We need a laser-guided pallet stacker, a driverless truck that picks up a pallet, carries it across the hall and sets it down at height. The customer builds packing lines and wants to sell the truck as part of the line, about 150 a year. It takes standard 1,200 x 800 mm pallets (EN 13698-1, 100 mm openings) from the short end: 1,200 kg with the load centre at 600 mm, 2,800 mm of lift, full lift in under 30 seconds with the load on. On the long runs it should do at least 1 m/s laden and stop within 1 m from that speed.

Their halls have smooth, level concrete, doors 2,500 mm high and lanes 1,000 mm wide. With a pallet on and driving itself, it can't be longer than 2,500 mm. The goods lifts mean it has to stay under 1,000 kg empty. It runs on 24 V, charges at a dock, and has to last three hours between charges at 20 full lifts an hour. It has to meet ISO 3691-4, and with the rated load fully raised it must stand a 3.5 % sideways slope on the tilt table. People walk around it all day. When it gets lost, someone must be able to drive it home by hand. Their fitters have hand tools only and want to change the battery, drive motor or the lift's power unit without stripping the truck.

You have what any truck builder has: sheet metal, machining, welding, painting and assembly in house, and outside suppliers for mouldings, forgings, castings, gears, springs, hydraulics, extrusions, cable looms and electronics. Show me a layout first, then the details.

The designer's answer:

**Where the load's weight goes**

The load decides the layout. A counterbalanced truck has its front wheels under the mast, about 750 mm behind the load's centre. With its own centre 600 mm behind those wheels, 1,200 x 750 / 600 = 1,500 kg only just balances, and I have 1,000. So the truck needs legs under the load. Legs outside the pallet need 70 mm rollers, two 10 mm cheeks and 20 mm of air on each side: 800 + 2 x 110 = 1,020 mm, too wide for the lane. The legs therefore go into the pallet under the forks, and everything there must fit below 100 mm.

Each leg is a 120 x 60 x 10 mm tube standing 20 mm off the floor, so its top is at 80. The fork is a channel of 6 mm plate that nests over it, with its top at 90 when lowered: 4 mm over the leg, 10 mm under the pallet's boards. The forks are 180 mm wide, 1,150 long and 570 over both. Each leg ends in a bogie with two 80 mm rollers on one pivot, so that both carry. The pivots are at x = 740 mm from the mast, almost under the load's centre at 750.

With about 200 kg of the truck added, a leg carries 1,400 x 9.81 / 2 = 6.9 kN at 805 mm from the sill. Over a section modulus of about 50,000 mm³ that is 110 MPa. S355 takes it easily as a still load; the 10 mm wall is there for stiffness, because any give in the legs becomes lean at the top of the mast. A cross tube of the same section makes both legs bend together.

**Reaching 2,890 mm through a 2,500 mm door**

At full lift the fork tops are at 2,890 mm and the carriage's upper rollers 430 mm above that. One fixed mast would be over 3,300 mm high. I use two stages: outer rails 2,060 mm high, and an inner mast that rises 1,400 while two leaf chains double that at the forks. At full lift the foot and top rollers still overlap by 528 mm.

The load hangs 807 mm ahead of the chains: 11.8 kN x 0.807 m = 9.5 kNm, about 9.8 with the carriage. Over a roller pitch of 380 mm and two sides that is 13 kN a roller. Half the moment bends each inner rail, a 100 x 40 x 14 channel, with about 100 MPa.

One central cylinder would push up in the middle of a tie whose chain sheaves stand 244 mm out, with 12.8 kN each: 3.1 kNm. Two cylinders at 286 mm leave a lever of 42 mm and 0.54 kNm, and keep the middle of the mast open. The lift needs 2 x 1,310 kg for the doubled load and carriage plus 120 kg of inner mast, or 26.9 kN. Two 35 mm rods have 1,924 mm², which makes 140 bar before friction. The power pack works at 160, with relief at 180. A rod stands 1,641 mm out of its gland at the top and buckles at about 57 kN as a pinned column, against 13.4 kN; a collar on the outer rail steadies the cylinder's head. The pistons let oil past, so only the glands seal, and a burst valve at each foot holds the load if a hose fails.

**Driving from one end**

The load rollers cannot steer, so the truck must turn about a point on their line. Two differential wheels at the rear would turn it about their own axle and drag the rollers sideways. One driven wheel that steers ±90° does it properly, with a caster on each side.

Laid beside the wheel on this gear case, motor, brake and encoder would reach about 437 mm from the steering axis, and the skirt is at 374. So the motor stands upright on the axis, 140 mm across, inside a ring gear bored to 142. A helical pair of 4:1 and a bought spiral bevel set of 6:1 make 24:1. With the 230 mm wheel, 3,000 rpm gives 1.5 m/s. The 4.8 Nm motor gives 4.8 x 24 x 0.9 = 104 Nm, or 900 N at the floor; rolling 2,000 kg at 2 % takes 390 N.

For steering, take 7 kN on the tyre, friction of 0.7 and all of it at the tyre's edge: 7,000 x 0.7 x 0.0375 = 184 Nm. The 400 W motor with a 40:1 planetary reducer and a 5:1 ring gear gives 206 Nm and 90° a second.

Braking depends on weight on that wheel, so the casters must not steal it. They share one sprung rocker. Each spring is fitted at 17 mm x 27 N/mm = 460 N, which puts about 800 N on a caster, plus its own weight. I estimate that over 4 kN stays on the drive wheel. The rocker stops after about 5 mm of rise, so the casters prop a leaning truck.

**Body, control and people**

To stay short, I build upward. The battery lies across the truck between bulkhead and drive unit, the power pack beside it, and the electronics stand above them in a cabinet that reaches 1,700 mm, behind the mast. The navigation scanner sits on a post above the mast's travel height.

Two safety scanners on the rear corners cover the rear and both sides, with a contact bumper behind. A third on the sill looks forward, as far as carriage and load let it. A stop cuts torque on both drives through two channels, opens the main and pump contactors, sets the 12 Nm brake and shuts the lowering valve. A tiller steers by wire for manual recovery; a gas spring stands it upright, and under manual control the brake releases only in the tiller's middle range.

**Making 150 a year**

Plate and tube suit this number: laser-cut, folded or sawn, then welded, S355 for most of the load path, S235 for the mast's head band and lighter pieces, thin DC01 for covers. The gear case has a curved oil chamber, so it is sand-cast in ductile iron round one core and machined from four sides. Gears are hobbed and hardened. The welded chassis is too big for our mill, so the deck's dowel holes for slewing bearing and steering motor are reamed in a jig after welding; they set the gears' centre distance. Motors, bearings, rollers, casters, power pack, scanners and drives are bought.

The hoses leave a tee set at 60°, so that both keep a 100 mm bend. Sensor leads reach the carriage over a third pulley on the inner mast. The drive motor's leads hang in slack loops from a clamp.

The chassis is welded with its outer mast, then takes bogies and casters, the drive unit from below and its motors from above. Carriage and inner mast go in from the top, then the cabinet, the battery from the left and the hood from the rear. With the hood off, battery, power pack and drive motor come out; a rear panel reaches wheel bolts and oil plugs.

**Check against the brief**

Two changes are still open, and the model below has neither: a 1 m/s limit for the laden truck in the controller's rules, and stiffer legs and mast, which are needed only if the tilt table calls for them.

- Pallet: met. The lowered fork tops are at 90 mm in 100 mm openings, and the forks lie 105 to 285 mm from the middle, between blocks at 73 and 300.
- 2,800 mm lift: met as drawn, 2 x 1,400, with nothing to spare, as the cylinders reach their end stops there. Their stroke may therefore only be toleranced upward.
- 1,200 kg at 600 mm: to be tested. The sums above hold for a still load. The fatigue of the welds at the legs' roots, on the inner rails and on the top tie must be worked out before release, for a life that the buyer has yet to name. The inner mast's top tie narrows to 45 mm at each chain sheave, with no web under it; 15 mm thick, it would see up to about 280 MPa there, and at relief pressure 280 x 180 / 140 = 360 MPa, past the yield of S355. So it is 25 mm thick: 360 x (15 / 25)² = 130 MPa, for about 3 kg more. It stands 10 mm above the rails, as the chains run less than 10 mm under it.
- Full lift: 6.7 l/min moves the forks at about 116 mm/s, 24 s. To be tested.
- Speed: geared for 1.5 m/s, with 900 N against 390, so 1 m/s laden is met on paper with the body leading. Forks first with a load, or with the fork tops under 300 mm, the truck is held to 0.3 m/s. With low forks the load would blind the front scanner, and even 0.3 m/s can run into someone, so the controller lets the truck drive itself forks first, laden or empty, only with the fork tops at 300 mm or more: the pallet's underside is then at 200 and the inner mast's lower tie at 210, above the scanner's window, which ends at 186. With the forks at 300 the mast's top is at 2,165, still 22 mm under the middle of the navigation scanner's window. Only the last creep into a pallet is made with low forks, and blind, so the truck's instructions have the pick-up places marked on the floor as danger zones. What mast, carriage and a sagging pallet still hide has to be tried.
- Stopping: 4 kN x 0.5 slows 2,000 kg at 1 m/s², so 0.5 m from 1 m/s, plus reaction. From 1.5 m/s it would be 1.1 m, so the controller must hold the laden truck to 1 m/s, which its rules don't do yet. To be tested.
- Height 2,234 mm for 2,500 mm doors, width 866 over the bumper for 1,000 mm lanes, length 2,222 of 2,500 with pallet and tiller upright: met.
- Mass: estimated at 800 kg, perhaps 850, against 1,000. Met on paper; to be weighed.
- Three hours: 20 lifts at 22 Wh, about 300 W driving and 120 W of electronics make 0.86 kW. The battery holds 24 V x 180 Ah = 4.3 kWh; using 80 % gives four hours. To be tested.
- ISO 3691-4: to be assessed. One point is open already: in a 1,000 mm lane the truck leaves 67 mm on each side, where the standard wants 500 for people on foot. Such lanes must be widened, or closed to people while it drives there; the buyer has to say which.
- Sideways slope: I estimate 3.6 to 4.2 % against 3.5. That is thin, and only the tilt table settles it. If it shows less than 3.5 %, legs and mast must be stiffened and tilted again, at the cost of some of the 150 kg still free.
- 24 V and dock charging: provided for; docking to be tested.
- Driving home by hand: to be tested.
- Service with hand tools: met for the drive motor and, with a table to take its 58 kg, for the battery. One of the power pack's screws has only about 60 mm in front of it, behind a cylinder; to be tried with a short key.

The thin sideways margin is the price of legs inside the pallet. The truck may only creep with raised forks. The casters' short rise needs a level floor; a ramp crest breaking by more than about 3 % must be rounded. Cabinet leads end in separate plugs at each unit, so lifting the cabinet off is slow.

design.py (build123d, millimetres) builds the pieces and their assembly, and ends with product, the parts list, where each made piece names the folder of its shop programs. Its other words: bodies: what moves as one, the first standing still; joins: how the copies of a body hold; joints: a tree, each at 0 in the pose drawn; stops: copies that meet at the end of a range; loops: pins that close a linkage; couples: gears, screws, belts and cables; followers: pushed along until they touch; rolls: how it runs on the floor; springs: their two ends; cables: drawn only; order: each copy with the way it comes from, and how far; show: about six seconds of the product at work; along: threaded on before the wire is fixed; carries: the load of its use; yearly: how many are made in a year; spec: the ratings, loads, sizes and flows of such a product; drives: what moves each axis; tools: tool points with their payload. Part 1 of 6:

FILE: design.py
"""Laser-guided pallet stacker: 1,200 kg at 600 mm, 2,800 mm of lift, one steered drive wheel.

+x points to the fork tips; x = 0 is the middle of the outer mast rails. The forks stand 100 mm up, for travel with the body leading.
"""
import math

from build123d import *


# ---------------------------------------------------------------- standard sizes
PITCH = {3: 0.5, 4: 0.7, 5: 0.8, 6: 1, 8: 1.25, 10: 1.5, 12: 1.75, 16: 2}
CLEAR = {3: 3.4, 4: 4.5, 5: 5.5, 6: 6.6, 8: 9, 10: 11, 12: 13.5, 16: 17.5}
CAP_HEAD = {3: 5.5, 4: 7, 5: 8.5, 6: 10, 8: 13, 10: 16, 12: 18}  # ISO 4762
BUTTON_HEAD = {5: (9.5, 2.75), 6: (10.5, 3.3)}  # ISO 7380
HEX_HEAD = {10: (16, 6.4), 12: (18, 7.5)}  # ISO 4017
SUNK_HEAD = 2.24  # ISO 10642, times the thread
SHOULDER = {6: (8, 13, 5.5, 11), 8: (10, 16, 7, 13)}  # ISO 7379: shoulder, head, its height, the thread's length
CIRCLIP = {15: (14.3, 1), 16: (15.2, 1), 20: (19, 1.2), 25: (23.9, 1.2), 30: (28.6, 1.5), 35: (33, 1.5)}  # DIN 471: groove, thickness
KEY = {15: (5, 5, 3), 20: (6, 6, 3.5), 30: (8, 7, 4)}  # DIN 6885: width, height, depth in the shaft
G14, G14_PITCH, G14_STUD = 13.16, 1.337, 12  # ISO 228 G1/4
PORT_FACE, PORT_SEAL = 24, (13.7, 20.6, 2)  # ISO 1179-1: the spot face, and the bonded seal on it
PANEL_THREAD, PANEL_HOLE = 22, 22.5  # IEC 60947-5-1 panel devices
SENSOR_THREAD, TILT_THREAD, GLAND_THREAD = 18, 12, 20  # M18 x 1, M12 x 1, M20 x 1.5
CLINCH_HOLE, RIVET_NUT = 6.4, 9  # self-clinching nut M5, rivet nut M6
SHIM, THICK_SHIM = 0.5, 1  # DIN 988; the nominal thickness, picked at assembly
SLIP, TIGHT = 0.03, 0.03  # what a slip fit takes off the shaft, and a press fit off the seat
PIN_PLAY = 0.8  # between a welded, coated fork and the circlip of its pin
# The cut edges of all sheet and plate are broken 0.2 to 0.5 before coating, and drawn square
SIDES = (1, -1)
UP, DOWN, AHEAD, BACK, LEFT, RIGHT = (0, 0, 1), (0, 0, -1), (1, 0, 0), (-1, 0, 0), (0, 1, 0), (0, -1, 0)

# ---------------------------------------------------------------- mast
STROKE, RAISED = 1400, 50  # of the inner mast; the forks go twice as far
FLOOR_GAP = 20
RAIL_WALL = 14
OUTER_DEPTH, OUTER_FLANGE, OUTER_Y, OUTER_TOP = 130, 42, 345, 2060
INNER_DEPTH, INNER_FLANGE, INNER_Y, INNER_X = 100, 40, 302, -6
INNER_BOTTOM, INNER_TOP = 40 + RAISED, 2050 + RAISED
OUTER_BACK, INNER_BACK, INNER_TIP = -OUTER_DEPTH / 2, INNER_X - INNER_DEPTH / 2, INNER_Y - INNER_FLANGE
LIP_T, LIP_W, LIP_FRONT, LIP_START = 14, 25, -24.5, INNER_BOTTOM + 100
LIP_BEVEL = 5
SKID_LENGTH, SKID_GAP, PAD_GAP = 60, 2, 0.5  # the welded skid has room for its place; a shim sets the pad's
ROLLER_D, ROLLER_BORE, ROLLER_RACE, ROLLER_HUB, ROLLER_FROM, ROLLER_TO = 71.6, 35, 48, 22, 6, 28.5
TOP_ROLLER = (LIP_FRONT + ROLLER_D / 2 + 0.05, OUTER_TOP - 42)
FOOT_ROLLER = (OUTER_BACK + RAIL_WALL + ROLLER_D / 2 + 0.05, INNER_BOTTOM + 50)
STUB_D, STUB_PROUD, STUB_BEVEL = 40, 8, 5
TOP_PIN_FLANGE, TOP_PIN_T, TOP_PIN_PCD, TOP_PIN_SEAT = 70, 6, 56, 40
PAD_Y, PAD_Z, PAD_W, PAD_LENGTH, PAD_PITCH = 318, 2020, 20, 60, 36
PAD_T = LIP_FRONT - LIP_T - PAD_GAP - THICK_SHIM - OUTER_BACK - RAIL_WALL
BAND_T, BAND_HEIGHT, BAND_TOP, BAND_BACK, BAND_CUT = 12, 100, 1940, -178, (45, 60)
TIE_T, TIE_BACK, TIE_FRONT, TIE_NOTCH = 25, -125, -68, -80
TIE_PROUD = 10  # above the rails: the chains leave no room underneath
TIE_UNDER = INNER_TOP + TIE_PROUD - TIE_T
WEB_T, WEB_HEIGHT = 12, 65
LOW_TIE_T, LOW_TIE_X, LOW_TIE_Z, LOW_TIE_HEIGHT = 10, INNER_BACK - 2, INNER_BOTTOM + 65, 100
SHEAVE_X, SHEAVE_Z, SHEAVE_TREAD, SHEAVE_RIM, SHEAVE_W = -102, INNER_TOP - 73, 78, 96, 32
CHAIN_Y, CHAIN_R, CABLE_Y = 244, 45, 156
SHEAVE_YS = (CHAIN_Y, -CHAIN_Y, CABLE_Y)
SHEAVE_BEARING, SHEAVE_SPACER = (25, 52, 15), 2  # 6205
CHEEK_T, CHEEK_GAP, CHEEK_HEIGHT = 12, SHEAVE_W + 2 * SHEAVE_SPACER + 1, 90
CHEEK_BOTTOM = TIE_UNDER - CHEEK_HEIGHT
GUIDE_T, GUIDE_HALF, GUIDE_FRONT, GUIDE_SCREW_X = 6, 42, -36, -80
LUG_T, DEAD_LUG_Z, LIVE_LUG_T, LIVE_LUG_Z, LUG_NOSE = 20, BAND_TOP - 95, 40, 280 + 2 * RAISED, 19
ANCHOR_THREAD, ANCHOR_SHANK, ANCHOR_HEAD, NUT_HEIGHT, THIN_NUT = 16, 86, 34, 14.8, 8
SWITCH_X, SWITCH_Z, SWITCH_PITCH = 8, 1935, 44
SWITCH_GAP, MARK_D, MARK_LIFTS = 2.5, 22, (0, STROKE - 20)  # the switch finds a hole in the inner rail at these lifts
BAND_TAB_W, CABLE_ANCHOR_X = 40, -50

# ---------------------------------------------------------------- lift cylinders
CYL_X, CYL_Y = -90, 286
ROD_D, BORE, BARREL_D, CYL_D = 35, 40, 50, 56
ROD_SOCKET, ROD_THREAD, ROD_LEAD_IN = (20, 7), 32, (30, 4)  # diameter and depth; depth; degrees and length
SILL_T, FOOT_HEIGHT, FOOT_SPIGOT, FOOT_NOSE, PORT_Z, PORT_X = 20, 50, 24, 8, 24, 25
PISTON_LENGTH, HEAD_LENGTH, HEAD_SOCKET, HEAD_BORE, GLAND_M, GLAND_REACH, GLAND_HEIGHT = 30, 84, 10, 44, 48, 71, 25
ROD_PAD_T, COLLAR_T, COLLAR_RISE, BLEED_Z = 20, 12, 45, 21
GLAND_GROOVES = {"guide": (38, 48, 10), "seal": (43, 74, 7), "wiper": (41, 88, 4)}  # diameter, start, width
GLAND_ORING = (40, 2.5, 22)  # bore, cord, height above the gland's nose

# ---------------------------------------------------------------- chassis
BODY_REAR, BODY_HALF, BODY_CUT, SKIRT_T, SKIRT_FRONT = -770, 380, 115, 6, 40
DECK_T, DECK_Z, DECK_LAP, DECK_FRONT, EAR_INSIDE, EAR_FRONT, LASH_HOLE = 15, 355, 5, -170, 320, 72, (38, 364)
DECK_TOP = DECK_Z + DECK_T
WALL_X, WALL_T, UPPER_WALL_T, WALL_SHELF = -190, 10, 6, 52
LEG_Y, LEG_W, LEG_H, LEG_WALL, LEG_END = 195, 120, 60, 10, 632
LEG_TOP = FLOOR_GAP + LEG_H
CROSS_TUBE_X = -22  # under the sill's front edge, clear of the front scanner's screws
SILL_TOP, SILL_GAP = LEG_TOP + SILL_T, 1.5  # at each end, to the skirt
LEG_CHEEK_T, LEG_CHEEK_LAP, LEG_CHEEK_TOP, GUSSET_T = 10, 120, 68, 15
BOGIE_X, BOGIE_Z, BOGIE_T, BOGIE_GAP, BOGIE_HEIGHT, BOGIE_TAIL, BOGIE_RANGE = 740, 44, 8, 74, 52, 15, 5
LOAD_ROLLER_PITCH, LOAD_ROLLER_D, LOAD_ROLLER_W, LOAD_PIN = 118, 80, 70, 20
LOAD_ROLLER_XS = [BOGIE_X - s * LOAD_ROLLER_PITCH / 2 for s in SIDES]
ROCKER_PIN, ROCKER_BUSH, ROCKER_BOSS, ROCKER_LENGTH = 20, (23, 20), 32, LEG_W - 1  # the pivots of the bogies and of the casters' rocker
CASTER_X, CASTER_Y, CASTER_HEIGHT, CASTER_D, CASTER_W, CASTER_TRAIL = -440, 268, 160, 125, 50, 30
CASTER_PLATE, CASTER_HOLES, CASTER_ARM_T, CASTER_ARM_W = (135, 105, 6), (105, 80), 15, 110
CASTER_SHIMS = 2  # taken out one by one as the drive tyre wears
CASTER_ARM_Z = CASTER_HEIGHT + CASTER_SHIMS * THICK_SHIM
CASTER_ARM_TOP = CASTER_ARM_Z + CASTER_ARM_T
ROCKER_X, ROCKER_Z, ROCKER_RANGE = -230, CASTER_ARM_Z + CASTER_ARM_T / 2, (-2, 1.5)  # the casters drop 6 mm and rise 5: they prop a leaning truck before a bogie lifts
ROCKER_TUBE, ROCKER_TUBE_X, ROCKER_TUBE_HALF = (50, 50, 5), -290, 310
CASTER_SPRING = {"wire": 7, "outer": 52, "active_coils": 10, "free_length": 195, "fitted_length": DECK_Z - CASTER_ARM_TOP}  # 27 N/mm, 460 N as fitted
STEM_X, STEM_D, STEM_NOSE, STEM_SPIGOT = -545, 36, 20, 24
HATCH, HATCH_Z, HATCH_T, HATCH_OPENING, HATCH_PITCH = (380, 250), 217, 3, (330, 210), (356, 226)
HOOD_REAR, HOOD_HALF, HOOD_CUT, HOOD_T, HOOD_TOP, LID_PLATE_T = -762, 370, 110, 2, 740, 8
HOOD_UNDER = HOOD_TOP - LID_PLATE_T
HOOD_SCREW_ZS, HOOD_SCREW_X = (430, 670), -157
PILLAR, PILLAR_Y = 30, 185
PILLAR_X = HOOD_REAR + HOOD_T + PILLAR / 2
TOP_SCREWS = [(-157, s * y) for s in SIDES for y in (110, 325)] + [(PILLAR_X, s * PILLAR_Y) for s in SIDES]
CABLE_WELL = (-450, 0, 70, 320)  # x, y, length, width
CLAMP_X, CLAMP_Z, CLAMP_PITCH, CLAMP_SCREW_Y = -500, HOOD_UNDER - 40, 15, 48  # grips the leads to the steered motor
CLAMPED = {"U": 9, "V": 9, "W": 9, "encoder": 6, "brake": 5}  # the leads' diameters
CARRIER_REAR, CARRIER_FRONT, CARRIER_T, CARRIER_HEIGHT, CARRIER_BEND, CARRIER_STAY_Y = -825, -610, 6, 50, 34, 150
BUMPER_DEPTH, BUMPER_END, BUMPER_Z, BUMPER_YS, BUMPER_LEAD = 45, -720, 60, (-320, 0, 320), 220
BUMPER_GAP = 2  # between each of its ends and the bent carrier
SAFETY_SCANNER, SAFETY_STAND_OFF, SAFETY_SCREWS, FRONT_SCANNER_AT = 80, 86, [(-28, 0), (28, 0)], (-122, 100)
GUARD_Z, GUARD_T, GUARD_W, GUARD_HEIGHT = 96, 5, SAFETY_SCANNER + 6, 130  # corner scanner brackets
GUARD_SCREWS, GUARD_LEAD = [(-30, 92), (30, 92)], (0, 32)

# ---------------------------------------------------------------- steered drive unit
STEER_X, STEER_RANGE = -565, 90
WHEEL_D, WHEEL_W, WHEEL_WEB, WHEEL_PILOT, WHEEL_PCD = 230, 75, (-4, 10), 45, 85
AXLE_Z = WHEEL_D / 2
GEAR_MODULE, HELIX, PINION_TEETH, WHEEL_TEETH, GEAR_PLAY = 2, 12, 18, 72, 0.1
COUNTER_Y = GEAR_MODULE * (PINION_TEETH + WHEEL_TEETH) / 2 / math.cos(math.radians(HELIX))
BEVEL_MODULE, BEVEL_TEETH, CROWN_TEETH, BEVEL_FACE = 3.5, 7, 42, 23
GEAR_Z, GEAR_W, PINION_W, MOTOR_SHAFT = 256, 22, 24, 15
PAN_R, PAN_WALL, PAN_UNDER, PAN_FLOOR, CASE_TOP, CASE_LID_T = 97, 18, 238, 250, 290, 15
# Taper roller bearings, ISO 355: bore, outside, width over all, of the cone, of the cup, the raceway's small end and its angle
COUNTER_BEARING, AXLE_BEARING = (20, 47, 15.25, 14, 12, 37.3, 13), (30, 62, 17.25, 16, 14, 50, 14)  # 30204, 30206
NECK_D, NECK_THROAT, COUNTER_ZS = 72, 43, (200, 250)  # the last: the backs of the two cones
RETAINER_D, RETAINER_T, RETAINER_PCD, CUP_NIP = 78, 4, 60, 0.1
CUP_SEAT_Z, RETAINER_Z = (z + s * (COUNTER_BEARING[2] - COUNTER_BEARING[4]) for z, s in zip(COUNTER_ZS, SIDES))
NOSE_D, NOSE_Y, CHAMBER_D, CHAMBER_ROOM, CHAMBER_BACK, RIM_D, CASE_FACE = 96, 27, 176, 154, 60, 190, 140
AXLE_YS, AXLE_THROAT, SEAL_LAND, SEAL_W = (38, 132), 54, 45, 8
AXLE_FLANGE, AXLE_FLANGE_T, AXLE_KEY = 112, 12, (72, 50)
AXLE_END = AXLE_YS[1] + AXLE_BEARING[2]
CROWN_HUB = (AXLE_YS[0] + AXLE_BEARING[3] + SHIM, AXLE_END - AXLE_BEARING[3] - SHIM)
COVER_SPIGOT, COVER_DEPTH, COVER_T, COVER_HUB, COVER_END, COVER_PCD, COVER_PLUG = 158, 10, 10, 80, 170, 174, (0, 66)
OIL_LEVEL = (30, 268)  # y and z of the filler hole in the pan's side
CASE_LID_TOP, CASE_LID_R = CASE_TOP + CASE_LID_T, 100
MOTOR_D, MOTOR_LENGTH, MOTOR_PILOT, MOTOR_PCD = 140, 190, 80, 120
BRAKE_D, BRAKE_HEIGHT, BRAKE_PCD, ENCODER_D, ENCODER_HEIGHT, ENCODER_PCD = 105, 43, 90, 44, 34, 56
MOTOR_TOP = CASE_LID_TOP + MOTOR_LENGTH
MOTOR_GLANDS, MOTOR_GLAND_TOP = [(88, y) for y in (-22, 0, 22)], MOTOR_LENGTH + 10
RING_MODULE, RING_TEETH, STEER_TEETH, RING_W, RING_PLAY, STEER_SHAFT = 3, 90, 18, 22, 0.2, 20
STEER_Y = -RING_MODULE * (RING_TEETH + STEER_TEETH) / 2
STEER_PINION_Z, STEER_PINION_W, STEER_PILOT, STEER_PCD = CASE_LID_TOP - 2, RING_W + 4, 80, 100
SLEW_BORE, SLEW_RACE, SLEW_D, SLEW_W, SLEW_PCDS = 150, 200, 250, 26, (174, 226)
SLEW_Z, RING_BORE, RING_SPIGOT = CASE_LID_TOP + RING_W, MOTOR_D + 2, 4
STEER_STOP_R, STEER_STOP_D, STEER_OVERRUN, HOME_R, HOME_GAP = 180, 30, 5, 165, 8
HOME_ANGLE = math.acos((HOME_R ** 2 + COUNTER_Y ** 2 - CASE_LID_R ** 2) / (2 * HOME_R * COUNTER_Y))
HOME_X, HOME_Y = HOME_R * math.sin(HOME_ANGLE), HOME_R * math.cos(HOME_ANGLE)  # the edge of the gear case's lid passes the switch with the wheel straight
STEER_STOP_ANGLE = math.radians(STEER_RANGE + STEER_OVERRUN) + math.acos((STEER_STOP_R ** 2 + COUNTER_Y ** 2 - (CASE_LID_R + STEER_STOP_D / 2) ** 2) / (2 * STEER_STOP_R * COUNTER_Y))
STEER_STOP = (STEER_STOP_R * math.sin(STEER_STOP_ANGLE), STEER_STOP_R * math.cos(STEER_STOP_ANGLE))
END_WASHER = (40, 5)
DOWEL, DOWEL_LENGTH, DOWEL_SUNK = 6, 20, 12
DOWEL_SLOT, DOWEL_SLOT_DEPTH = (DOWEL + 1, DOWEL + SLIP), DOWEL_LENGTH - DOWEL_SUNK + 1  # length and width; the depth of a blind one

# ---------------------------------------------------------------- carriage and load
FORK_TOP = 90 + 2 * RAISED
FORK_Y, FORK_W, FORK_H, FORK_T, FORK_BEND, FORK_LENGTH = 195, 180, 60, 6, 14, 1150
NOSE_LENGTH, NOSE_TIP, NOSE_HEIGHT, NOSE_RELIEF, NOSE_BEND = 130, 84, 40, 6, 12
CONDUIT, CONDUIT_Y, CONDUIT_XS = (6, 10), FORK_Y - 69, (160, 1020)
FACE_X, FACE_T, CARRIAGE_HALF, CARRIAGE_TOP, CARRIAGE_LID_T, CARRIAGE_BACK = 150, 8, 320, 600 + 2 * RAISED, 10, 70
FACE_BACK, CARRIAGE_UNDER = FACE_X - FACE_T, CARRIAGE_TOP - CARRIAGE_LID_T
BRACKET_T, BRACKET_Y, BRACKET_BACK, BRACKET_WAIST = 20, INNER_TIP - 3, -42, -25
BRACKET_INSIDE = BRACKET_Y - BRACKET_T
CARRIAGE_ROLLER_ZS = (FORK_TOP + 50, FORK_TOP + 430)
CARRIAGE_OVERRUN = 10
CARRIAGE_STOP_Z = CARRIAGE_ROLLER_ZS[1] + STROKE - RAISED + CARRIAGE_OVERRUN + (ROLLER_D + CAP_HEAD[12]) / 2
HEEL_T, HEEL_BACK, HEEL_REACH, HEEL_BAR = 10, 52, 620, 38
FORK_TAIL, FORK_PLAY, FACE_APRON = 60, 0.5, 30  # the forks pass through the face and end behind it
BAR_X, BAR_T, BAR_HEIGHT, TAB_T, TAB_Z = 22, 12, 130, 6, CARRIAGE_TOP - 130
JUNCTION_Y, JUNCTION_Z, JUNCTION_PITCH, LOAD_SENSOR_Z, SENSOR_SUNK = -128, CARRIAGE_TOP - 65, 150, FORK_TOP + 30, 2
PALLET, PALLET_OPENING = (1200, 800, 144), 100  # EN 13698-1
CARTON = (372, 370, 516)
CARTONS = [(362, 194, 1), (760, 192, 89), (1150, 192, 0), (344, -192, 0), (722, -192, 0), (1098, -188, 90)]  # x, y, turn

# ---------------------------------------------------------------- power
BATTERY, BATTERY_AT, BATTERY_FEET = (200, 500, 345), (-300, 100), [(-114, -150), (-114, 220)]
SLIDE, SLIDE_PITCH, SLIDE_SCREW_YS = (40, 490, 5), 150, (-220, 0, 220)
PACK_Y, PACK_BLOCK, PACK_SCREWS, PACK_PORT = -255, (130, 130, 60), [(-41, 15), (41, 15)], (37, 45)
TANK = (230, 190, 115)
PACK_Z = DECK_TOP + 2 + TANK[2]
WIRE_X, WIRE_Y, WIRE_PITCH, WIRE_BRACKET_T = -105, -30, 84, 8
WIRE_BRACKET_Z = CARRIAGE_UNDER - BAR_HEIGHT - WIRE_BRACKET_T
DECK_LEADS = [(-700, 215), (-700, -215)]
WALL_LEAD = (-172, 560)
CHARGER_AT, CHARGER_PITCH = (-485, 347), 76

# ---------------------------------------------------------------- control cabinet
ROOF_REAR, ROOF_HALF, ROOF_CUT, ROOF_TOP, ROOF_SEAM, ROOF_SKIRT = -510, 287, 85, 1700, -320, 30
CAB_T, CAB_BEND, CAB_FRONT, CAB_WALL_T, CAB_FOOT_T, CAB_TOP, GLAND_PLATE_T = 2.5, 3, -200, 3, 8, 1692, 8
CAB_BOTTOM, CAB_REAR, CAB_HALF = HOOD_TOP + CAB_FOOT_T, ROOF_REAR + CAB_T, ROOF_HALF - CAB_T
GLAND_PLATE_TOP = CAB_TOP + GLAND_PLATE_T
CAB_SCREWS = [(x, s * 304) for x in (-400, -225) for s in SIDES]
ROOF_SCREW_X, ROOF_SCREW_Y, ROOF_SCREW_Z = -365, 130, ROOF_TOP - 21
WINDOW_Y, WINDOW_Z, WINDOW_SCREW_PITCH, WINDOW_SCREW_GRID, WINDOW_T, WINDOW_LAP = -48, 1235, (127, 165), (4, 5), 4, 16
CAB_LEAD_Z, CAB_LEAD_SLOT = 1640, (36, 16)
WALL_HOLE = (215, CAB_LEAD_Z)
AERIAL_AT, GLAND_AT, EYE_AT = (-283, 252), (-292, 173), (-256, -175)
LAMP_Z, LAMP_REACH, LAMP_T, LAMP_SCREWS, LAMP_LEAD = 1555, 42, 4, [(-18, -32), (18, -32)], (0, -58)
PANEL_Z, PANEL_YS, SIDE_STOP_Z = 1560, {"display": 0, "stop": -150, "key": 110, "reset": 160}, 1250
HORN_AT = (-150, 1495)
BOARD_PLATE, BOARD_PLATE_Z = (380, 660, 8), 1130
BOARD_PLATE_SCREWS = [(s * 176, v) for s in SIDES for v in (-316, 0, 316)]
MODULE_FOOT = 5
MODULES = {  # across, up, width, length, height on the electronics plate
    "Traction inverter": (85, -215, 140, 180, 66),
    "Steering drive": (-110, -225, 100, 150, 46),
    "Main contactor": (120, -55, 60, 84, 56),
    "Pump contactor": (-145, -70, 60, 84, 56),
    "Charge contactor": (-75, -70, 60, 84, 56),
    "Fuse holder": (20, -62, 100, 110, 30),
    "Converter": (-115, 90, 88, 168, 50),
    "Safety controller": (-95, 250, 150, 140, 70),
    "Computer": (75, 245, 170, 124, 50),
    "Network switch": (75, 150, 120, 54, 30),
}
BOARD, BOARD_AT, BOARD_INSET, STANDOFF = (160, 100, 1.6), (65, 60), 5, 10
BOARD_ROWS = {-38: ["power", "pump coil", "valve", "charge coil", "horn", "lamp 1", "lamp 2"], 38: ["enable", "can", "home", "limit", "fork 1", "fork 2", "load"]}
BOARD_PLUGS = {name: (18 * (k - 3.5), y) for y, names in BOARD_ROWS.items() for k, name in enumerate(names)}

# ---------------------------------------------------------------- scanner post
POST_X, POST_D, POST_WALL, POST_PLATE_T, POST_TOP = -283, 40, 3, 6, 2112
POST_FOOT, POST_FOOT_SCREWS = (66, 110), (44, 84)
STAY_HALF, STAY_REAR, STAY_FRONT, STAY_SCREW_Y, POST_GUSSET = 86, -335, -160, 62, 130
STAY_FLOAT, STAY_SLOT = 2, 10
STAY_Z = BAND_TOP + STAY_FLOAT
DISC_D, DISC_T, DISC_PCD, FLANGE_D, FLANGE_T = 180, 6, 156, 174, 8
SCANNER, SCANNER_SCREWS = (106, 116), (60, 70)
ARM_W, ARM_H, ARM_T, ARM_FROM, ARM_TO = 104, 52, 3, -502, -314
ARM_TOP = POST_TOP - FLANGE_T
ARM_SCREWS = [(x, s * 20) for x in (-329, -353) for s in SIDES]
ARM_LEAD = (-395, -16)
CAMERA_X, CAMERA_Z, CAMERA_TILT = -488, ARM_TOP - 33, 20
GROMMETS = {"Lamp grommet": (10, CAB_T), "Wall grommet": (12, CAB_WALL_T), "Skirt grommet": (16, SKIRT_T + GUARD_T), "Bulkhead grommet": (24, UPPER_WALL_T), "Deck grommet": (30, DECK_T),
            "Arm grommet": (14, ARM_T), "Bumper grommet": (12, SKIRT_T)}  # hole, wall

# ---------------------------------------------------------------- tiller
SWIVEL_X, SWIVEL_RANGE, SPINDLE_D, SWIVEL_BUSH = -635, 40, 30, (36, 20, 42, 3)
HOUSING_D, HOUSING_FLANGE, HOUSING_T, HOUSING_PCD, HOUSING_ABOVE, HOUSING_BELOW = 60, 100, 8, 82, 30, 40
YOKE_Z, YOKE_T, YOKE_REAR, YOKE_CHEEK_T, YOKE_GAP = HOOD_TOP + HOUSING_ABOVE + SWIVEL_BUSH[3], 10, SWIVEL_X - 116, 8, 60
STOP_R, SWIVEL_STOP_D, TILLER_STOP_D, SENSOR_PCD = 66, 20, 16, 50
DETENT_THREAD, DETENT_LENGTH, DETENT_BALL, DETENT_HOLE, DETENT_GAP = 12, 22, 8, 5.5, 1.5
TILT_R, TILT_LENGTH, TILT_GAP = 45, 35, 2.5  # the switch that frees the brake in the tiller's middle range
PIVOT, PIVOT_PIN, PIVOT_BUSH, PIVOT_BOSS = (SWIVEL_X - 48, 850), 16, (18, 20), 25
TILLER_LEAN, TILLER_RANGE, TILLER_TUBE, TILLER_TAIL, HEAD_START, HEAD_SOCKET_DEPTH = 4, 72, (40, 50, 3), 25, 245, 50
GRIP_D, GRIP_PATH = 30, [(25, 176), (204, 204), (198, 42), (30, 34)]
HEAD_SCREWS, TILLER_LEAD = (HEAD_START + 14, HEAD_START + 36), 110
SPRING_FOOT, SPRING_ALONG, SPRING_EYE = (SWIVEL_X - 100, 808), 210, 12


# ================================================================ sketches and features
def outline(*corners):
    """A face through corners (x, y), rounded where a third number gives a radius."""
    with BuildSketch(mode=Mode.PRIVATE) as face:
        area = sum(a[0] * b[1] - a[1] * b[0] for a, b in zip(corners, corners[1:] + corners[:1]))
        Polygon(*[c[:2] for c in corners[::1 if area > 0 else -1]], align=None)
        for x, y, radius in (c for c in corners if len(c) > 2):
            fillet(face.vertices().sort_by_distance((x, y, 0))[0], radius)
    return face.sketch


def mirrored(*corners):
    """The same for a face that is symmetric about x: the corners of its +y half."""
    return outline(*corners, *[(c[0], -c[1], *c[2:]) for c in corners[::-1]])


def pad(x0, x1, y0, y1, radius=0):
    return outline(*[(x, y, radius) if radius else (x, y) for x, y in ((x0, y0), (x1, y0), (x1, y1), (x0, y1))])


def section(*corners):
    """Half the section of a round piece about z: corners (diameter, z), chamfered where a third number says so."""
    points = [Vector(c[0] / 2, c[1]) for c in corners]
    cut = []
    for k, (corner, p) in enumerate(zip(corners, points)):
        near = (points[k - 1], points[(k + 1) % len(points)])
        cut += [p + (q - p).normalized() * corner[2] for q in near] if len(corner) > 2 else [p]
    return Plane.XZ * outline(*[(p.X, p.Y) for p in cut])


def ring(bore, outside, z0, z1, edge=0):
    edge = (edge,) if edge else ()
    return section((bore, z0, *edge), (outside, z0, *edge), (outside, z1, *edge), (bore, z1, *edge))


def strip(path, thickness, radius):
    """The section of a bent sheet whose outer face follows the path, turning left at each bend."""
    points = [Vector(*p) for p in path]
    lefts = [Vector(0, 0, 1).cross((b - a).normalized()) for a, b in zip(points, points[1:])]
    inner = [p + (a + b) * (thickness / (1 + a.dot(b))) for p, a, b in zip(points, lefts[:1] + lefts, lefts + lefts[-1:])]
    bends = lambda line, r: [(p.X, p.Y, r) if 0 < k < len(line) - 1 else (p.X, p.Y) for k, p in enumerate(line)]
    return outline(*bends(points, radius + thickness), *bends(inner, radius)[::-1])


def cut_corners(front, rear, half, cut, inset=0):
    """The plan of a body whose two rear corners are cut at 45 degrees, from the left front round to the right."""
    rear, half, cut = rear + inset, half - inset, cut - inset * (2 - math.sqrt(2))
    return [(front, half), (rear + cut, half), (rear, half - cut), (rear, cut - half), (rear + cut, -half), (front, -half)]


def at(x=0, y=0, z=0, up=UP, ahead=None):
    return Location(Plane((x, y, z), x_dir=ahead or (LEFT if abs(up[0]) > 0.9 else AHEAD), z_dir=up))


def corner_face(side, rear, half, cut, z, inset=0):
    """The middle of a cut corner: x along the wall, y upward, z outward."""
    a, b = cut_corners(0, rear, half, cut, inset)[1:3]
    return at((a[0] + b[0]) / 2, side * (a[1] + b[1]) / 2, z, (-1, side, 0), (-side, -1, 0))


def circle_of(pcd, count, start=0, x=0, y=0):
    return [(x + pcd / 2 * math.cos(a), y + pcd / 2 * math.sin(a)) for a in (math.radians(start + 360 * k / count) for k in range(count))]


def grid_of(length, width, x=0, y=0):
    return [(x + a * length / 2, y + b * width / 2) for a in SIDES for b in SIDES]


def both_sides(x, y):
    return [(x, s * y) for s in SIDES]


def spots(points, on=Location()):
    return [on * Pos(*p) for p in points]


def holes(d, points, on=Location(), depth=None):
    with Locations(spots(points, on)):
        Hole(d / 2, depth)


def sunk_holes(d, points, on):
    """For countersunk screws whose heads lie 0.2 under the face."""
    with Locations(spots(points, on)):
        CounterSinkHole(CLEAR[d] / 2, SUNK_HEAD * d / 2 + 0.2, counter_sink_angle=90)


def drilled(d, depth):
    return [(d, -depth), (0, -depth - 0.3 * d)]


def blind_holes(d, depth, points, on, pitch=None):
    """Drilled holes; with a pitch they are tapped, and the tap drill goes three pitches deeper."""
    bottom = [(d, -depth), (d - pitch, -depth), *drilled(d - pitch, depth + 3 * pitch)] if pitch else drilled(d, depth)
    for place in spots(points, on):
        revolve(place * section((0, 0), (d, 0), *bottom), Axis(place.position, Plane(place).z_dir), mode=Mode.SUBTRACT)


def tapped(d, depth, points, on):
    blind_holes(d, depth, points, on, PITCH[d])


def lead_in(d, depth, mouth, angle=45):
    """A chamfer on a bore; z points out of its mouth."""
    wide = d + 2 * depth * math.tan(math.radians(angle))
    revolve(mouth * section((0, 0), (wide, 0), (d, -depth), (0, -depth)), Axis(mouth.position, Plane(mouth).z_dir), mode=Mode.SUBTRACT)


def block(x0, x1, y0, y1, z0, z1, radius=0, mode=Mode.ADD, on=Location()):
    extrude(on * Pos(0, 0, z0) * pad(x0, x1, y0, y1, radius), z1 - z0, mode=mode)


def boss(d, z0, z1, points=((0, 0),), on=Location(), mode=Mode.ADD):
    with Locations(spots(points, on * Pos(0, 0, (z0 + z1) / 2))):
        Cylinder(d / 2, z1 - z0, mode=mode)


def hexagon(flats, z0, z1, mode=Mode.ADD, on=Location()):
    extrude(on * Pos(0, 0, z0) * outline(*circle_of(flats / math.cos(math.pi / 6), 6)), z1 - z0, mode=mode)


def slots(length, width, points, on=Location(), depth=30):
    for place in spots(points, on):
        with BuildSketch(mode=Mode.PRIVATE) as slot:
            SlotOverall(length, width)
        extrude(place * slot.sketch, depth, both=True, mode=Mode.SUBTRACT)


def fold(a, b, thickness, radius, height, way):
    """A flange on the edge a to b of a sheet that lies on z = 0 to its left; way: 1 up, -1 down; height over all."""
    a, b = Vector(*a), Vector(*b)
    along = (b - a).normalized()
    out, reach = along.cross(Vector(0, 0, 1)), radius + thickness
    root = Plane(a + along + Vector(0, 0, thickness * (way < 0)), x_dir=out, z_dir=along * -way)
    extrude(root * strip([(-1, 0), (reach, 0), (reach, height)], thickness, radius), (b - a).length - 2, dir=along)


def keyway(bore, z0, z1):
    """In a hub, toward +x."""
    width, height, sunk = KEY[bore]
    block(0, bore / 2 + height - sunk + 0.3, -width / 2, width / 2, z0, z1, mode=Mode.SUBTRACT)


def key_seat(shaft, z0, length):
    """In a shaft, toward +x."""
    width, _, sunk = KEY[shaft]
    slots(length, width, [(0, 0)], at(shaft / 2, 0, z0 + length / 2, AHEAD, UP), sunk)


def clip_groove(d, z, way=-1):
    """Corners of a circlip groove that begins at z in a shaft with a slip fit, and of the shaft's end beyond it."""
    groove, thickness = CIRCLIP[d]
    far, end = z + way * (thickness + 0.1), z + way * 4
    return [(d - SLIP, z), (groove, z), (groove, far), (d - SLIP, far), (d - SLIP, end, 0.8), (0, end)]


def gear_outline(module, teeth, play, helix=0):
    """Involute teeth of 20 degrees, one of them centred on +x; the module is the hob's."""
    slant = math.cos(math.radians(helix))
    pitch_r, pressure = module * teeth / slant / 2, math.atan(math.tan(math.radians(20)) / slant)
    base, tip, root = pitch_r * math.cos(pressure), pitch_r + module, pitch_r - 1.25 * module
    involute = lambda a: math.tan(a) - a
    half = lambda r: math.pi / teeth / 2 - play / pitch_r / 2 + involute(pressure) - involute(math.acos(min(base / r, 1)))
    polar = lambda r, a: Vector(r * math.cos(a), r * math.sin(a))
    radii = [max(base, root) + (tip - max(base, root)) * f for f in (0, 0.1, 0.3, 0.6, 1)]
    edges = []
    for k in range(teeth):
        a, b = 2 * math.pi * k / teeth, 2 * math.pi * (k + 1) / teeth
        for s in SIDES:
            edges.append(Edge.make_spline([polar(r, a + s * half(r)) for r in radii]))
            if root < base:
                edges.append(Edge.make_line(polar(root, a + s * half(root)), polar(base, a + s * half(base))))
        edges.append(Edge.make_three_point_arc(polar(tip, a - half(tip)), polar(tip, a), polar(tip, a + half(tip))))
        edges.append(Edge.make_three_point_arc(polar(root, a + half(root)), polar(root, (a + b) / 2), polar(root, b - half(root))))
    return Face(Wire(edges))


def pitch_diameter(module, teeth, helix=0):
    return module * teeth / math.cos(math.radians(helix))


def gear_teeth(module, teeth, play, width, helix=0):
    twist = math.degrees(2 * width * math.tan(math.radians(helix)) / pitch_diameter(module, teeth, helix))
    face = gear_outline(module, teeth, play, helix)
    add(Solid.extrude_linear_with_rotation(face, (0, 0, 0), (0, 0, width), twist)) if helix else extrude(face, width, dir=UP)


# ================================================================ chassis: one weldment with the outer mast
CASTER_BOLTS = grid_of(*CASTER_HOLES)
GUARD_FACES = [corner_face(s, BODY_REAR, BODY_HALF, BODY_CUT, GUARD_Z) for s in SIDES]
BATTERY_SCREWS = [(BATTERY_AT[0] + x, BATTERY_AT[1] + y) for x, y in BATTERY_FEET]
SLIDES = [(BATTERY_AT[0] + s * SLIDE_PITCH / 2, BATTERY_AT[1]) for s in SIDES]
SLIDE_SCREWS = [(x, y + along) for x, y in SLIDES for along in SLIDE_SCREW_YS]
SLEW_BOLTS = [circle_of(pcd, 8, 22.5) for pcd in SLEW_PCDS]
SLEW_DOWELS, STEER_DOWELS = circle_of(SLEW_PCDS[1], 2), both_sides(0, STEER_PILOT / 2 + 9)
DECK_DOWELS = [(STEER_X + x, y) for x, y in SLEW_DOWELS] + [(STEER_X + x, STEER_Y) for _, x in STEER_DOWELS]
STEER_SCREWS = circle_of(STEER_PCD, 4, 45)
WIRE_SCREWS = [(WIRE_X - 20, WIRE_Y + s * WIRE_PITCH / 2) for s in SIDES]
INSIDE_HALF = BODY_HALF - SKIRT_T
SILL_HALF = INSIDE_HALF - SILL_GAP
HATCH_FACE, HATCH_SCREWS = at(BODY_REAR, 0, HATCH_Z, BACK), grid_of(*HATCH_PITCH)


def make_skirt():
    with BuildPart() as part:
        extrude(Pos(0, 0, FLOOR_GAP) * strip(cut_corners(SKIRT_FRONT, BODY_REAR, BODY_HALF, BODY_CUT), SKIRT_T, 8), DECK_Z - FLOOR_GAP)
        for face in GUARD_FACES:
            holes(6, GUARD_SCREWS, face, 10)
            holes(GROMMETS["Skirt grommet"][0], [GUARD_LEAD], face, 10)
        holes(GROMMETS["Bumper grommet"][0], [(BUMPER_LEAD, 0)], at(BODY_REAR, 0, BUMPER_Z, AHEAD), 10)
        w, h = (size / 2 for size in HATCH_OPENING)
        block(-w, w, -h, h, -SKIRT_T, 0, 20, Mode.SUBTRACT, HATCH_FACE)
        holes(6, HATCH_SCREWS, HATCH_FACE, 10)
    return part.part


def round_the_rear(front, grow=0, gap=0):
    """The bumper carrier's outer face in plan, or a line beside it, with a further gap at the sides."""
    rear, half = CARRIER_REAR - grow, BODY_HALF + CARRIER_T + grow + gap
    return [(front, half), (rear, half), (rear, -half), (front, -half)]


def make_bumper_carrier():
    """Holds the bumper so far out that, pressed flat, it is still ahead of the scanners' guards."""
    rear = at(CARRIER_REAR, up=AHEAD)
    with BuildPart() as part:
        extrude(strip(round_the_rear(CARRIER_FRONT), CARRIER_T, CARRIER_BEND), CARRIER_HEIGHT / 2, both=True)
        holes(5, [(y, 0) for y in BUMPER_YS], rear, 10)
        holes(GROMMETS["Bumper grommet"][0], [(BUMPER_LEAD, 0)], rear, 10)
    return part.part


def make_carrier_stay():
    with BuildPart() as part:
        extrude(pad(CARRIER_REAR + CARRIER_T, BODY_REAR, -CARRIER_HEIGHT / 2, CARRIER_HEIGHT / 2), CARRIER_T)
    return part.part


def make_service_panel():
    """Gives access to the wheel bolts, the oil plugs and the steering gears."""
    w, h = (size / 2 for size in HATCH)
    with BuildPart() as part:
        extrude(pad(-w, w, -h, h, 12), HATCH_T)
        holes(CLEAR[6], HATCH_SCREWS)
    return part.part


def make_deck():
    """Carries the drive unit; its two ears reach forward round the mast rails.

    The dowel holes for the slewing bearing and the steering motor are reamed in one jig after welding: they fix the gears' centre distance.
    """
    half = BODY_HALF + DECK_LAP
    _, side, rear = cut_corners(0, BODY_REAR, BODY_HALF, BODY_CUT, -DECK_LAP)[:3]
    axis = Pos(STEER_X, 0)
    with BuildPart() as part:
        extrude(mirrored((DECK_FRONT, EAR_INSIDE, 10), (OUTER_BACK, EAR_INSIDE), (OUTER_BACK, OUTER_Y), (EAR_FRONT, OUTER_Y),
                         (EAR_FRONT, half, 36), (*side, 18), (*rear, 18)), DECK_T)
        holes(16, both_sides(*LASH_HOLE))
        holes(SLEW_RACE, [(0, 0)], axis)
        holes(CLEAR[10], SLEW_BOLTS[1], axis)
        holes(DOWEL, DECK_DOWELS)
        holes(STEER_PILOT + 1, [(0, STEER_Y)], axis)
        holes(6, STEER_SCREWS, axis * Pos(0, STEER_Y))
        holes(SENSOR_THREAD, [(HOME_X, HOME_Y)], axis)
        holes(8, BATTERY_SCREWS)
        holes(GROMMETS["Deck grommet"][0], DECK_LEADS)
        holes(5, SLIDE_SCREWS)
        holes(STEM_SPIGOT, both_sides(STEM_X, CASTER_Y))
    return part.part


def make_battery_slide():
    """The battery is pulled out over two of these."""
    width, length, thickness = SLIDE
    with BuildPart() as part:
        extrude(Plane.XZ * pad(-width / 2, width / 2, 0, thickness), length / 2, both=True)
        sunk_holes(5, [(0, y) for y in SLIDE_SCREW_YS], Pos(0, 0, thickness))
    return part.part


def make_lower_bulkhead():
    with BuildPart() as part:
        extrude(pad(-INSIDE_HALF, INSIDE_HALF, FLOOR_GAP, DECK_Z), WALL_T)
    return part.part


def make_upper_bulkhead():
    """Folded forward, out of the way of battery and power pack: at the sides for the hood, at the top for the top plate."""
    radius = 8
    half, top = HOOD_HALF - HOOD_T - radius - UPPER_WALL_T, HOOD_UNDER - radius - UPPER_WALL_T
    with BuildPart() as part:
        extrude(pad(-half, half, DECK_TOP, top), UPPER_WALL_T)
        fold((half, DECK_TOP), (half, top), UPPER_WALL_T, radius, WALL_SHELF, 1)
        fold((-half, top), (-half, DECK_TOP), UPPER_WALL_T, radius, WALL_SHELF, 1)
        fold((half, top), (-half, top), UPPER_WALL_T, radius, WALL_SHELF, 1)
        holes(CLEAR[10], PACK_SCREWS, Pos(PACK_Y, PACK_Z), 10)
        holes(26, [PACK_PORT], Pos(PACK_Y, PACK_Z), 10)
        holes(GROMMETS["Bulkhead grommet"][0], [WALL_LEAD], depth=10)
        for s in SIDES:
            holes(6, [(0, 0, 0)], at(s * (HOOD_HALF - HOOD_T), HOOD_SCREW_ZS[0], HOOD_SCREW_X - WALL_X, AHEAD), 10)
            holes(6, [(0, 0, 0)], at(s * (HOOD_HALF - HOOD_T), HOOD_SCREW_ZS[1], HOOD_SCREW_X - WALL_X, AHEAD), 10)
        holes(6, [(y, x - WALL_X) for x, y in TOP_SCREWS[:4]], at(0, HOOD_UNDER, 0, RIGHT), 10)
    return part.part


def make_sill():
    """Ties the legs to the mast's feet, and seats the cylinders."""
    with BuildPart() as part:
        extrude(pad(WALL_X + WALL_T, OUTER_BACK, -SILL_HALF, SILL_HALF), SILL_T)
        holes(FOOT_SPIGOT, both_sides(CYL_X, CYL_Y))
        holes(5, WIRE_SCREWS)
        holes(CLEAR[5], SAFETY_SCREWS, Pos(*FRONT_SCANNER_AT))
    return part.part


def make_leg_gusset():
    height = DECK_Z - SILL_TOP
    with BuildPart() as part:
        extrude(outline((0, 0), (100, 0), (100, 30), (10, height), (0, height)), GUSSET_T)
    return part.part


def box_tube(w, h, wall, radius, z0, z1):
    block(-w / 2, w / 2, -h / 2, h / 2, z0, z1, radius)
    block(wall - w / 2, w / 2 - wall, wall - h / 2, h / 2 - wall, z0, z1, radius - wall, Mode.SUBTRACT)


def make_leg():
    with BuildPart() as part:
        box_tube(LEG_W, LEG_H, LEG_WALL, 1.5 * LEG_WALL, 0, LEG_END - WALL_X - WALL_T)
    return part.part


def make_cross_tube():
    """Makes the two legs bend together, so that a raised load does not lean the truck sideways. Welded all round; the legs' round corners are the grooves."""
    half = LEG_Y - LEG_W / 2
    with BuildPart() as part:
        box_tube(LEG_W, LEG_H, LEG_WALL, 1.5 * LEG_WALL, -half, half)
    return part.part


def make_leg_cheek():
    front, flat = BOGIE_X + 28, 1.5 * LEG_WALL
    with BuildPart() as part:
        extrude(outline((LEG_END - LEG_CHEEK_LAP, FLOOR_GAP + flat), (LEG_END - 20, FLOOR_GAP), (front, FLOOR_GAP, 20), (front, LEG_CHEEK_TOP, 20),
                        (LEG_END - 20, LEG_CHEEK_TOP), (LEG_END - LEG_CHEEK_LAP, LEG_TOP - flat)), LEG_CHEEK_T)
        holes(ROCKER_PIN, [(BOGIE_X, BOGIE_Z)])
    return part.part


def make_bogie_plate():
    """Two rock on one pin, so that a leg's rollers share its load; their tails reach into the leg, whose walls end the swing."""
    mouth, half, reach = LEG_END - BOGIE_X, BOGIE_HEIGHT / 2, LOAD_ROLLER_PITCH / 2 + 23
    roof, floor = LEG_TOP - LEG_WALL - BOGIE_Z, FLOOR_GAP + LEG_WALL - BOGIE_Z
    swung = lambda x, z, way: tuple(Vector(x, z).rotate(Axis.Z, way * BOGIE_RANGE))[:2]
    with BuildPart() as part:
        extrude(outline((*swung(mouth - BOGIE_TAIL, roof, 1), 4), (*swung(mouth - BOGIE_TAIL, floor, -1), 4), (*swung(mouth + 6, floor, -1), 6), (-reach, -half, 15), (reach, -half, 20),
                        (reach, half - 6, 20), swung(0, roof, 1)), BOGIE_T)
        holes(ROCKER_BOSS + 0.3, [(0, 0)])
        holes(LOAD_PIN, [(x - BOGIE_X, LOAD_ROLLER_D / 2 - BOGIE_Z) for x in LOAD_ROLLER_XS])
    return part.part


def make_rocker_boss():
    half, (seat, depth) = ROCKER_LENGTH / 2, ROCKER_BUSH
    with BuildPart() as part:
        revolve(section((seat, -half, 0.5), (ROCKER_BOSS, -half, 0.5), (ROCKER_BOSS, half, 0.5), (seat, half, 0.5), (seat, half - depth), (ROCKER_PIN + 1, half - depth),
                        (ROCKER_PIN + 1, depth - half), (seat, depth - half)))
    return part.part


def headed_pin(d, grip):
    """Its head stands on z = 0; a circlip holds it beyond the grip."""
    with BuildPart() as part:
        revolve(section((0, 4), (d + 7, 4, 0.8), (d + 7, 0), (d - SLIP, 0), *clip_groove(d, -grip)))
    return part.part


LOAD_PIN_GRIP, ROCKER_PIN_GRIP = BOGIE_GAP + 2 * BOGIE_T + PIN_PLAY, LEG_W + 2 * LEG_CHEEK_T + PIN_PLAY


def make_load_roller_pin():
    return headed_pin(LOAD_PIN, LOAD_PIN_GRIP)


def make_rocker_pin():
    return headed_pin(ROCKER_PIN, ROCKER_PIN_GRIP)


# Both casters stand on one sprung rocker. They carry about 900 N each, and the drive wheel the rest: over 4 kN, laden or empty.
def make_rocker_lug():
    wall = WALL_X - ROCKER_X
    with BuildPart() as part:
        extrude(mirrored((wall, 40), (-24, 20, 20)), LEG_CHEEK_T)
        holes(ROCKER_PIN, [(0, 0)])
    return part.part


def make_caster_arm():
    stem = STEM_X - CASTER_X
    with BuildPart() as part:
        extrude(mirrored((ROCKER_X - ROCKER_BOSS / 2 - CASTER_X, CASTER_ARM_W / 2), (stem - 35, CASTER_ARM_W / 2, 40)), CASTER_ARM_T)
        holes(10, CASTER_BOLTS)
        holes(STEM_NOSE + 4, [(stem, 0)])
    return part.part


def make_rocker_tube():
    """Makes the two arms rise together, so that the springs give way to the floor but not to a sideways lean."""
    with BuildPart() as part:
        box_tube(*ROCKER_TUBE, 1.5 * ROCKER_TUBE[2], -ROCKER_TUBE_HALF, ROCKER_TUBE_HALF)
    return part.part


def arm_face(side, x, angle):
    """The height of the caster arm's upper (1) or lower (-1) face at x, with the rocker turned."""
    a = math.radians(angle)
    return ROCKER_Z + side * CASTER_ARM_T / 2 / math.cos(a) + (ROCKER_X - x) * math.tan(a)


STEM_END, STEM_SHOULDER = arm_face(-1, STEM_X - END_WASHER[0] / 2, ROCKER_RANGE[0]), arm_face(1, STEM_X - STEM_D / 2 + 1, ROCKER_RANGE[1])


def make_spring_stem():
    """Plug-welded into the deck. It guides the spring; its shoulder stops the arm's rise, and the washer on its end the drop."""
    top, spigot = DECK_TOP - 6, STEM_SPIGOT - 0.4
    with BuildPart() as part:
        revolve(section((0, STEM_END), (STEM_NOSE, STEM_END, 1), (STEM_NOSE, STEM_SHOULDER), (STEM_D, STEM_SHOULDER, 1), (STEM_D, DECK_Z, 0.5), (spigot, DECK_Z), (spigot, top, 1), (0, top)))
        tapped(12, 18, [(0, 0)], at(z=STEM_END, up=DOWN))
    return part.part


def make_caster_spring():
    return spacer(CASTER_SPRING["outer"] - 2 * CASTER_SPRING["wire"], CASTER_SPRING["outer"], CASTER_SPRING["fitted_length"], 0)


def make_caster_shim():
    length, width, _ = CASTER_PLATE
    with BuildPart() as part:
        extrude(pad(-length / 2, length / 2, -width / 2, width / 2, 10), THICK_SHIM)
        holes(CLEAR[10], CASTER_BOLTS)
    return part.part


def make_pillar():
    height = HOOD_UNDER - DECK_TOP
    with BuildPart() as part:
        block(-PILLAR / 2, PILLAR / 2, -PILLAR / 2, PILLAR / 2, 0, height)
        tapped(6, 14, [(0, 0)], Pos(0, 0, height))
        tapped(6, 14, [(0, z - DECK_TOP) for z in HOOD_SCREW_ZS], at(-PILLAR / 2, 0, 0, BACK, RIGHT))
    return part.part


def round_bar(d, length):
    with BuildPart() as part:
        boss(d, 0, length)
    return part.part

def make_steering_stop():
    """The gear case's lid meets it five degrees beyond the controller's limit."""
    return round_bar(STEER_STOP_D, DECK_Z - CASE_TOP)


# ================================================================ outer mast
def channel(depth, flange, length):
    """Rolled mast channel: its back on y = 0."""
    block(-depth / 2, depth / 2, 0, flange, 0, length)
    block(RAIL_WALL - depth / 2, depth / 2 - RAIL_WALL, RAIL_WALL, flange, 0, length, mode=Mode.SUBTRACT)


TOP_PIN_SCREWS = circle_of(TOP_PIN_PCD, 4, 45)
SWITCH_SCREWS = [(SWITCH_X, SWITCH_Z + s * SWITCH_PITCH / 2) for s in SIDES]


def outer_rail(side):
    web = at(0, 0, -FLOOR_GAP, RIGHT)
    with BuildPart() as part:
        channel(OUTER_DEPTH, OUTER_FLANGE, OUTER_TOP - FLOOR_GAP)
        roller = web * Pos(-side * TOP_ROLLER[0], TOP_ROLLER[1])
        holes(TOP_PIN_SEAT, [(0, 0)], roller, 20)
        holes(6, TOP_PIN_SCREWS, roller, 20)
        holes(CLEAR[6], [(OUTER_Y - PAD_Y, PAD_Z + s * PAD_PITCH / 2) for s in SIDES], at(-side * OUTER_BACK, 0, -FLOOR_GAP, AHEAD), 20)
        if side > 0:
            holes(5, [(-x, z) for x, z in SWITCH_SCREWS], web, 20)
            holes(14, [(-SWITCH_X, SWITCH_Z)], web, 20)
    return part.part


def make_left_outer_rail():
    return outer_rail(1)


def make_right_outer_rail():
    return outer_rail(-1)


STAY_SCREWS = both_sides(BAND_BACK + BAND_T / 2, STAY_SCREW_Y)


def make_mast_band():
    """Joins the heads of the outer rails behind the chains."""
    half = [(OUTER_BACK, OUTER_Y), (BAND_BACK + BAND_CUT[0], OUTER_Y), (BAND_BACK, OUTER_Y - BAND_CUT[1])]
    with BuildPart() as part:
        extrude(strip(half + [(x, -y) for x, y in half[::-1]], BAND_T, 20), BAND_HEIGHT)
        tapped(6, 14, STAY_SCREWS, Pos(0, 0, BAND_HEIGHT))
    return part.part


def make_mast_anchor_lug():
    """The anchor's hole is the origin."""
    with BuildPart() as part:
        extrude(mirrored((SHEAVE_X - CHAIN_R - BAND_BACK - BAND_T, 20), (-LUG_NOSE, 20, 12)), LUG_T)
        holes(CLEAR[ANCHOR_THREAD], [(0, 0)])
    return part.part


def cable_anchor(x0, x1, width):
    """A tab for the gland that grips the carriage's cables; the gland's axis is the origin."""
    with BuildPart() as part:
        extrude(pad(x0, x1, -width / 2, width / 2), TAB_T)
        holes(GLAND_THREAD, [(0, 0)])
    return part.part


def make_band_tab():
    return cable_anchor(BAND_BACK - SHEAVE_X + CHAIN_R, 18, BAND_TAB_W)


def make_cylinder_collar():
    """Steadies the cylinder's head; open toward the inner rail and the chain."""
    rail = OUTER_BACK - CYL_X
    with BuildPart() as part:
        extrude(outline((-8, -42), (-8, 0), (rail, 12), (rail, OUTER_Y - CYL_Y - 4), (-10, OUTER_Y - CYL_Y - 4, 10), (-42, 24, 20), (-42, -42, 30)), COLLAR_T)
        holes(CYL_D + 3, [(0, 0)])
    return part.part


def make_top_roller_pin():
    """Its shoulder backs the roller; the shim under its flange sets the inner mast's side play."""
    seat, shoulder = TOP_PIN_SEAT - 0.05, -RAIL_WALL - 2 * THICK_SHIM
    tip = shoulder - ROLLER_HUB
    with BuildPart() as part:
        revolve(section((0, TOP_PIN_T), (TOP_PIN_FLANGE, TOP_PIN_T, 1), (TOP_PIN_FLANGE, 0), (seat, 0), (seat, shoulder, 0.5), (ROLLER_BORE - SLIP, shoulder), (ROLLER_BORE - SLIP, tip, 1), (0, tip)))
        holes(CLEAR[6], TOP_PIN_SCREWS)
    return part.part


def make_top_pin_shim():
    with BuildPart() as part:
        revolve(ring(TOP_PIN_SEAT + 1, TOP_PIN_FLANGE, 0, THICK_SHIM))
        holes(CLEAR[6], TOP_PIN_SCREWS)
    return part.part


def make_wear_pad():
    """Keeps the inner mast from tilting back."""
    with BuildPart() as part:
        block(-PAD_T / 2, PAD_T / 2, -PAD_W / 2, PAD_W / 2, -PAD_LENGTH / 2, PAD_LENGTH / 2)
        holes(6, both_sides(0, PAD_PITCH / 2), at(up=AHEAD))
    return part.part
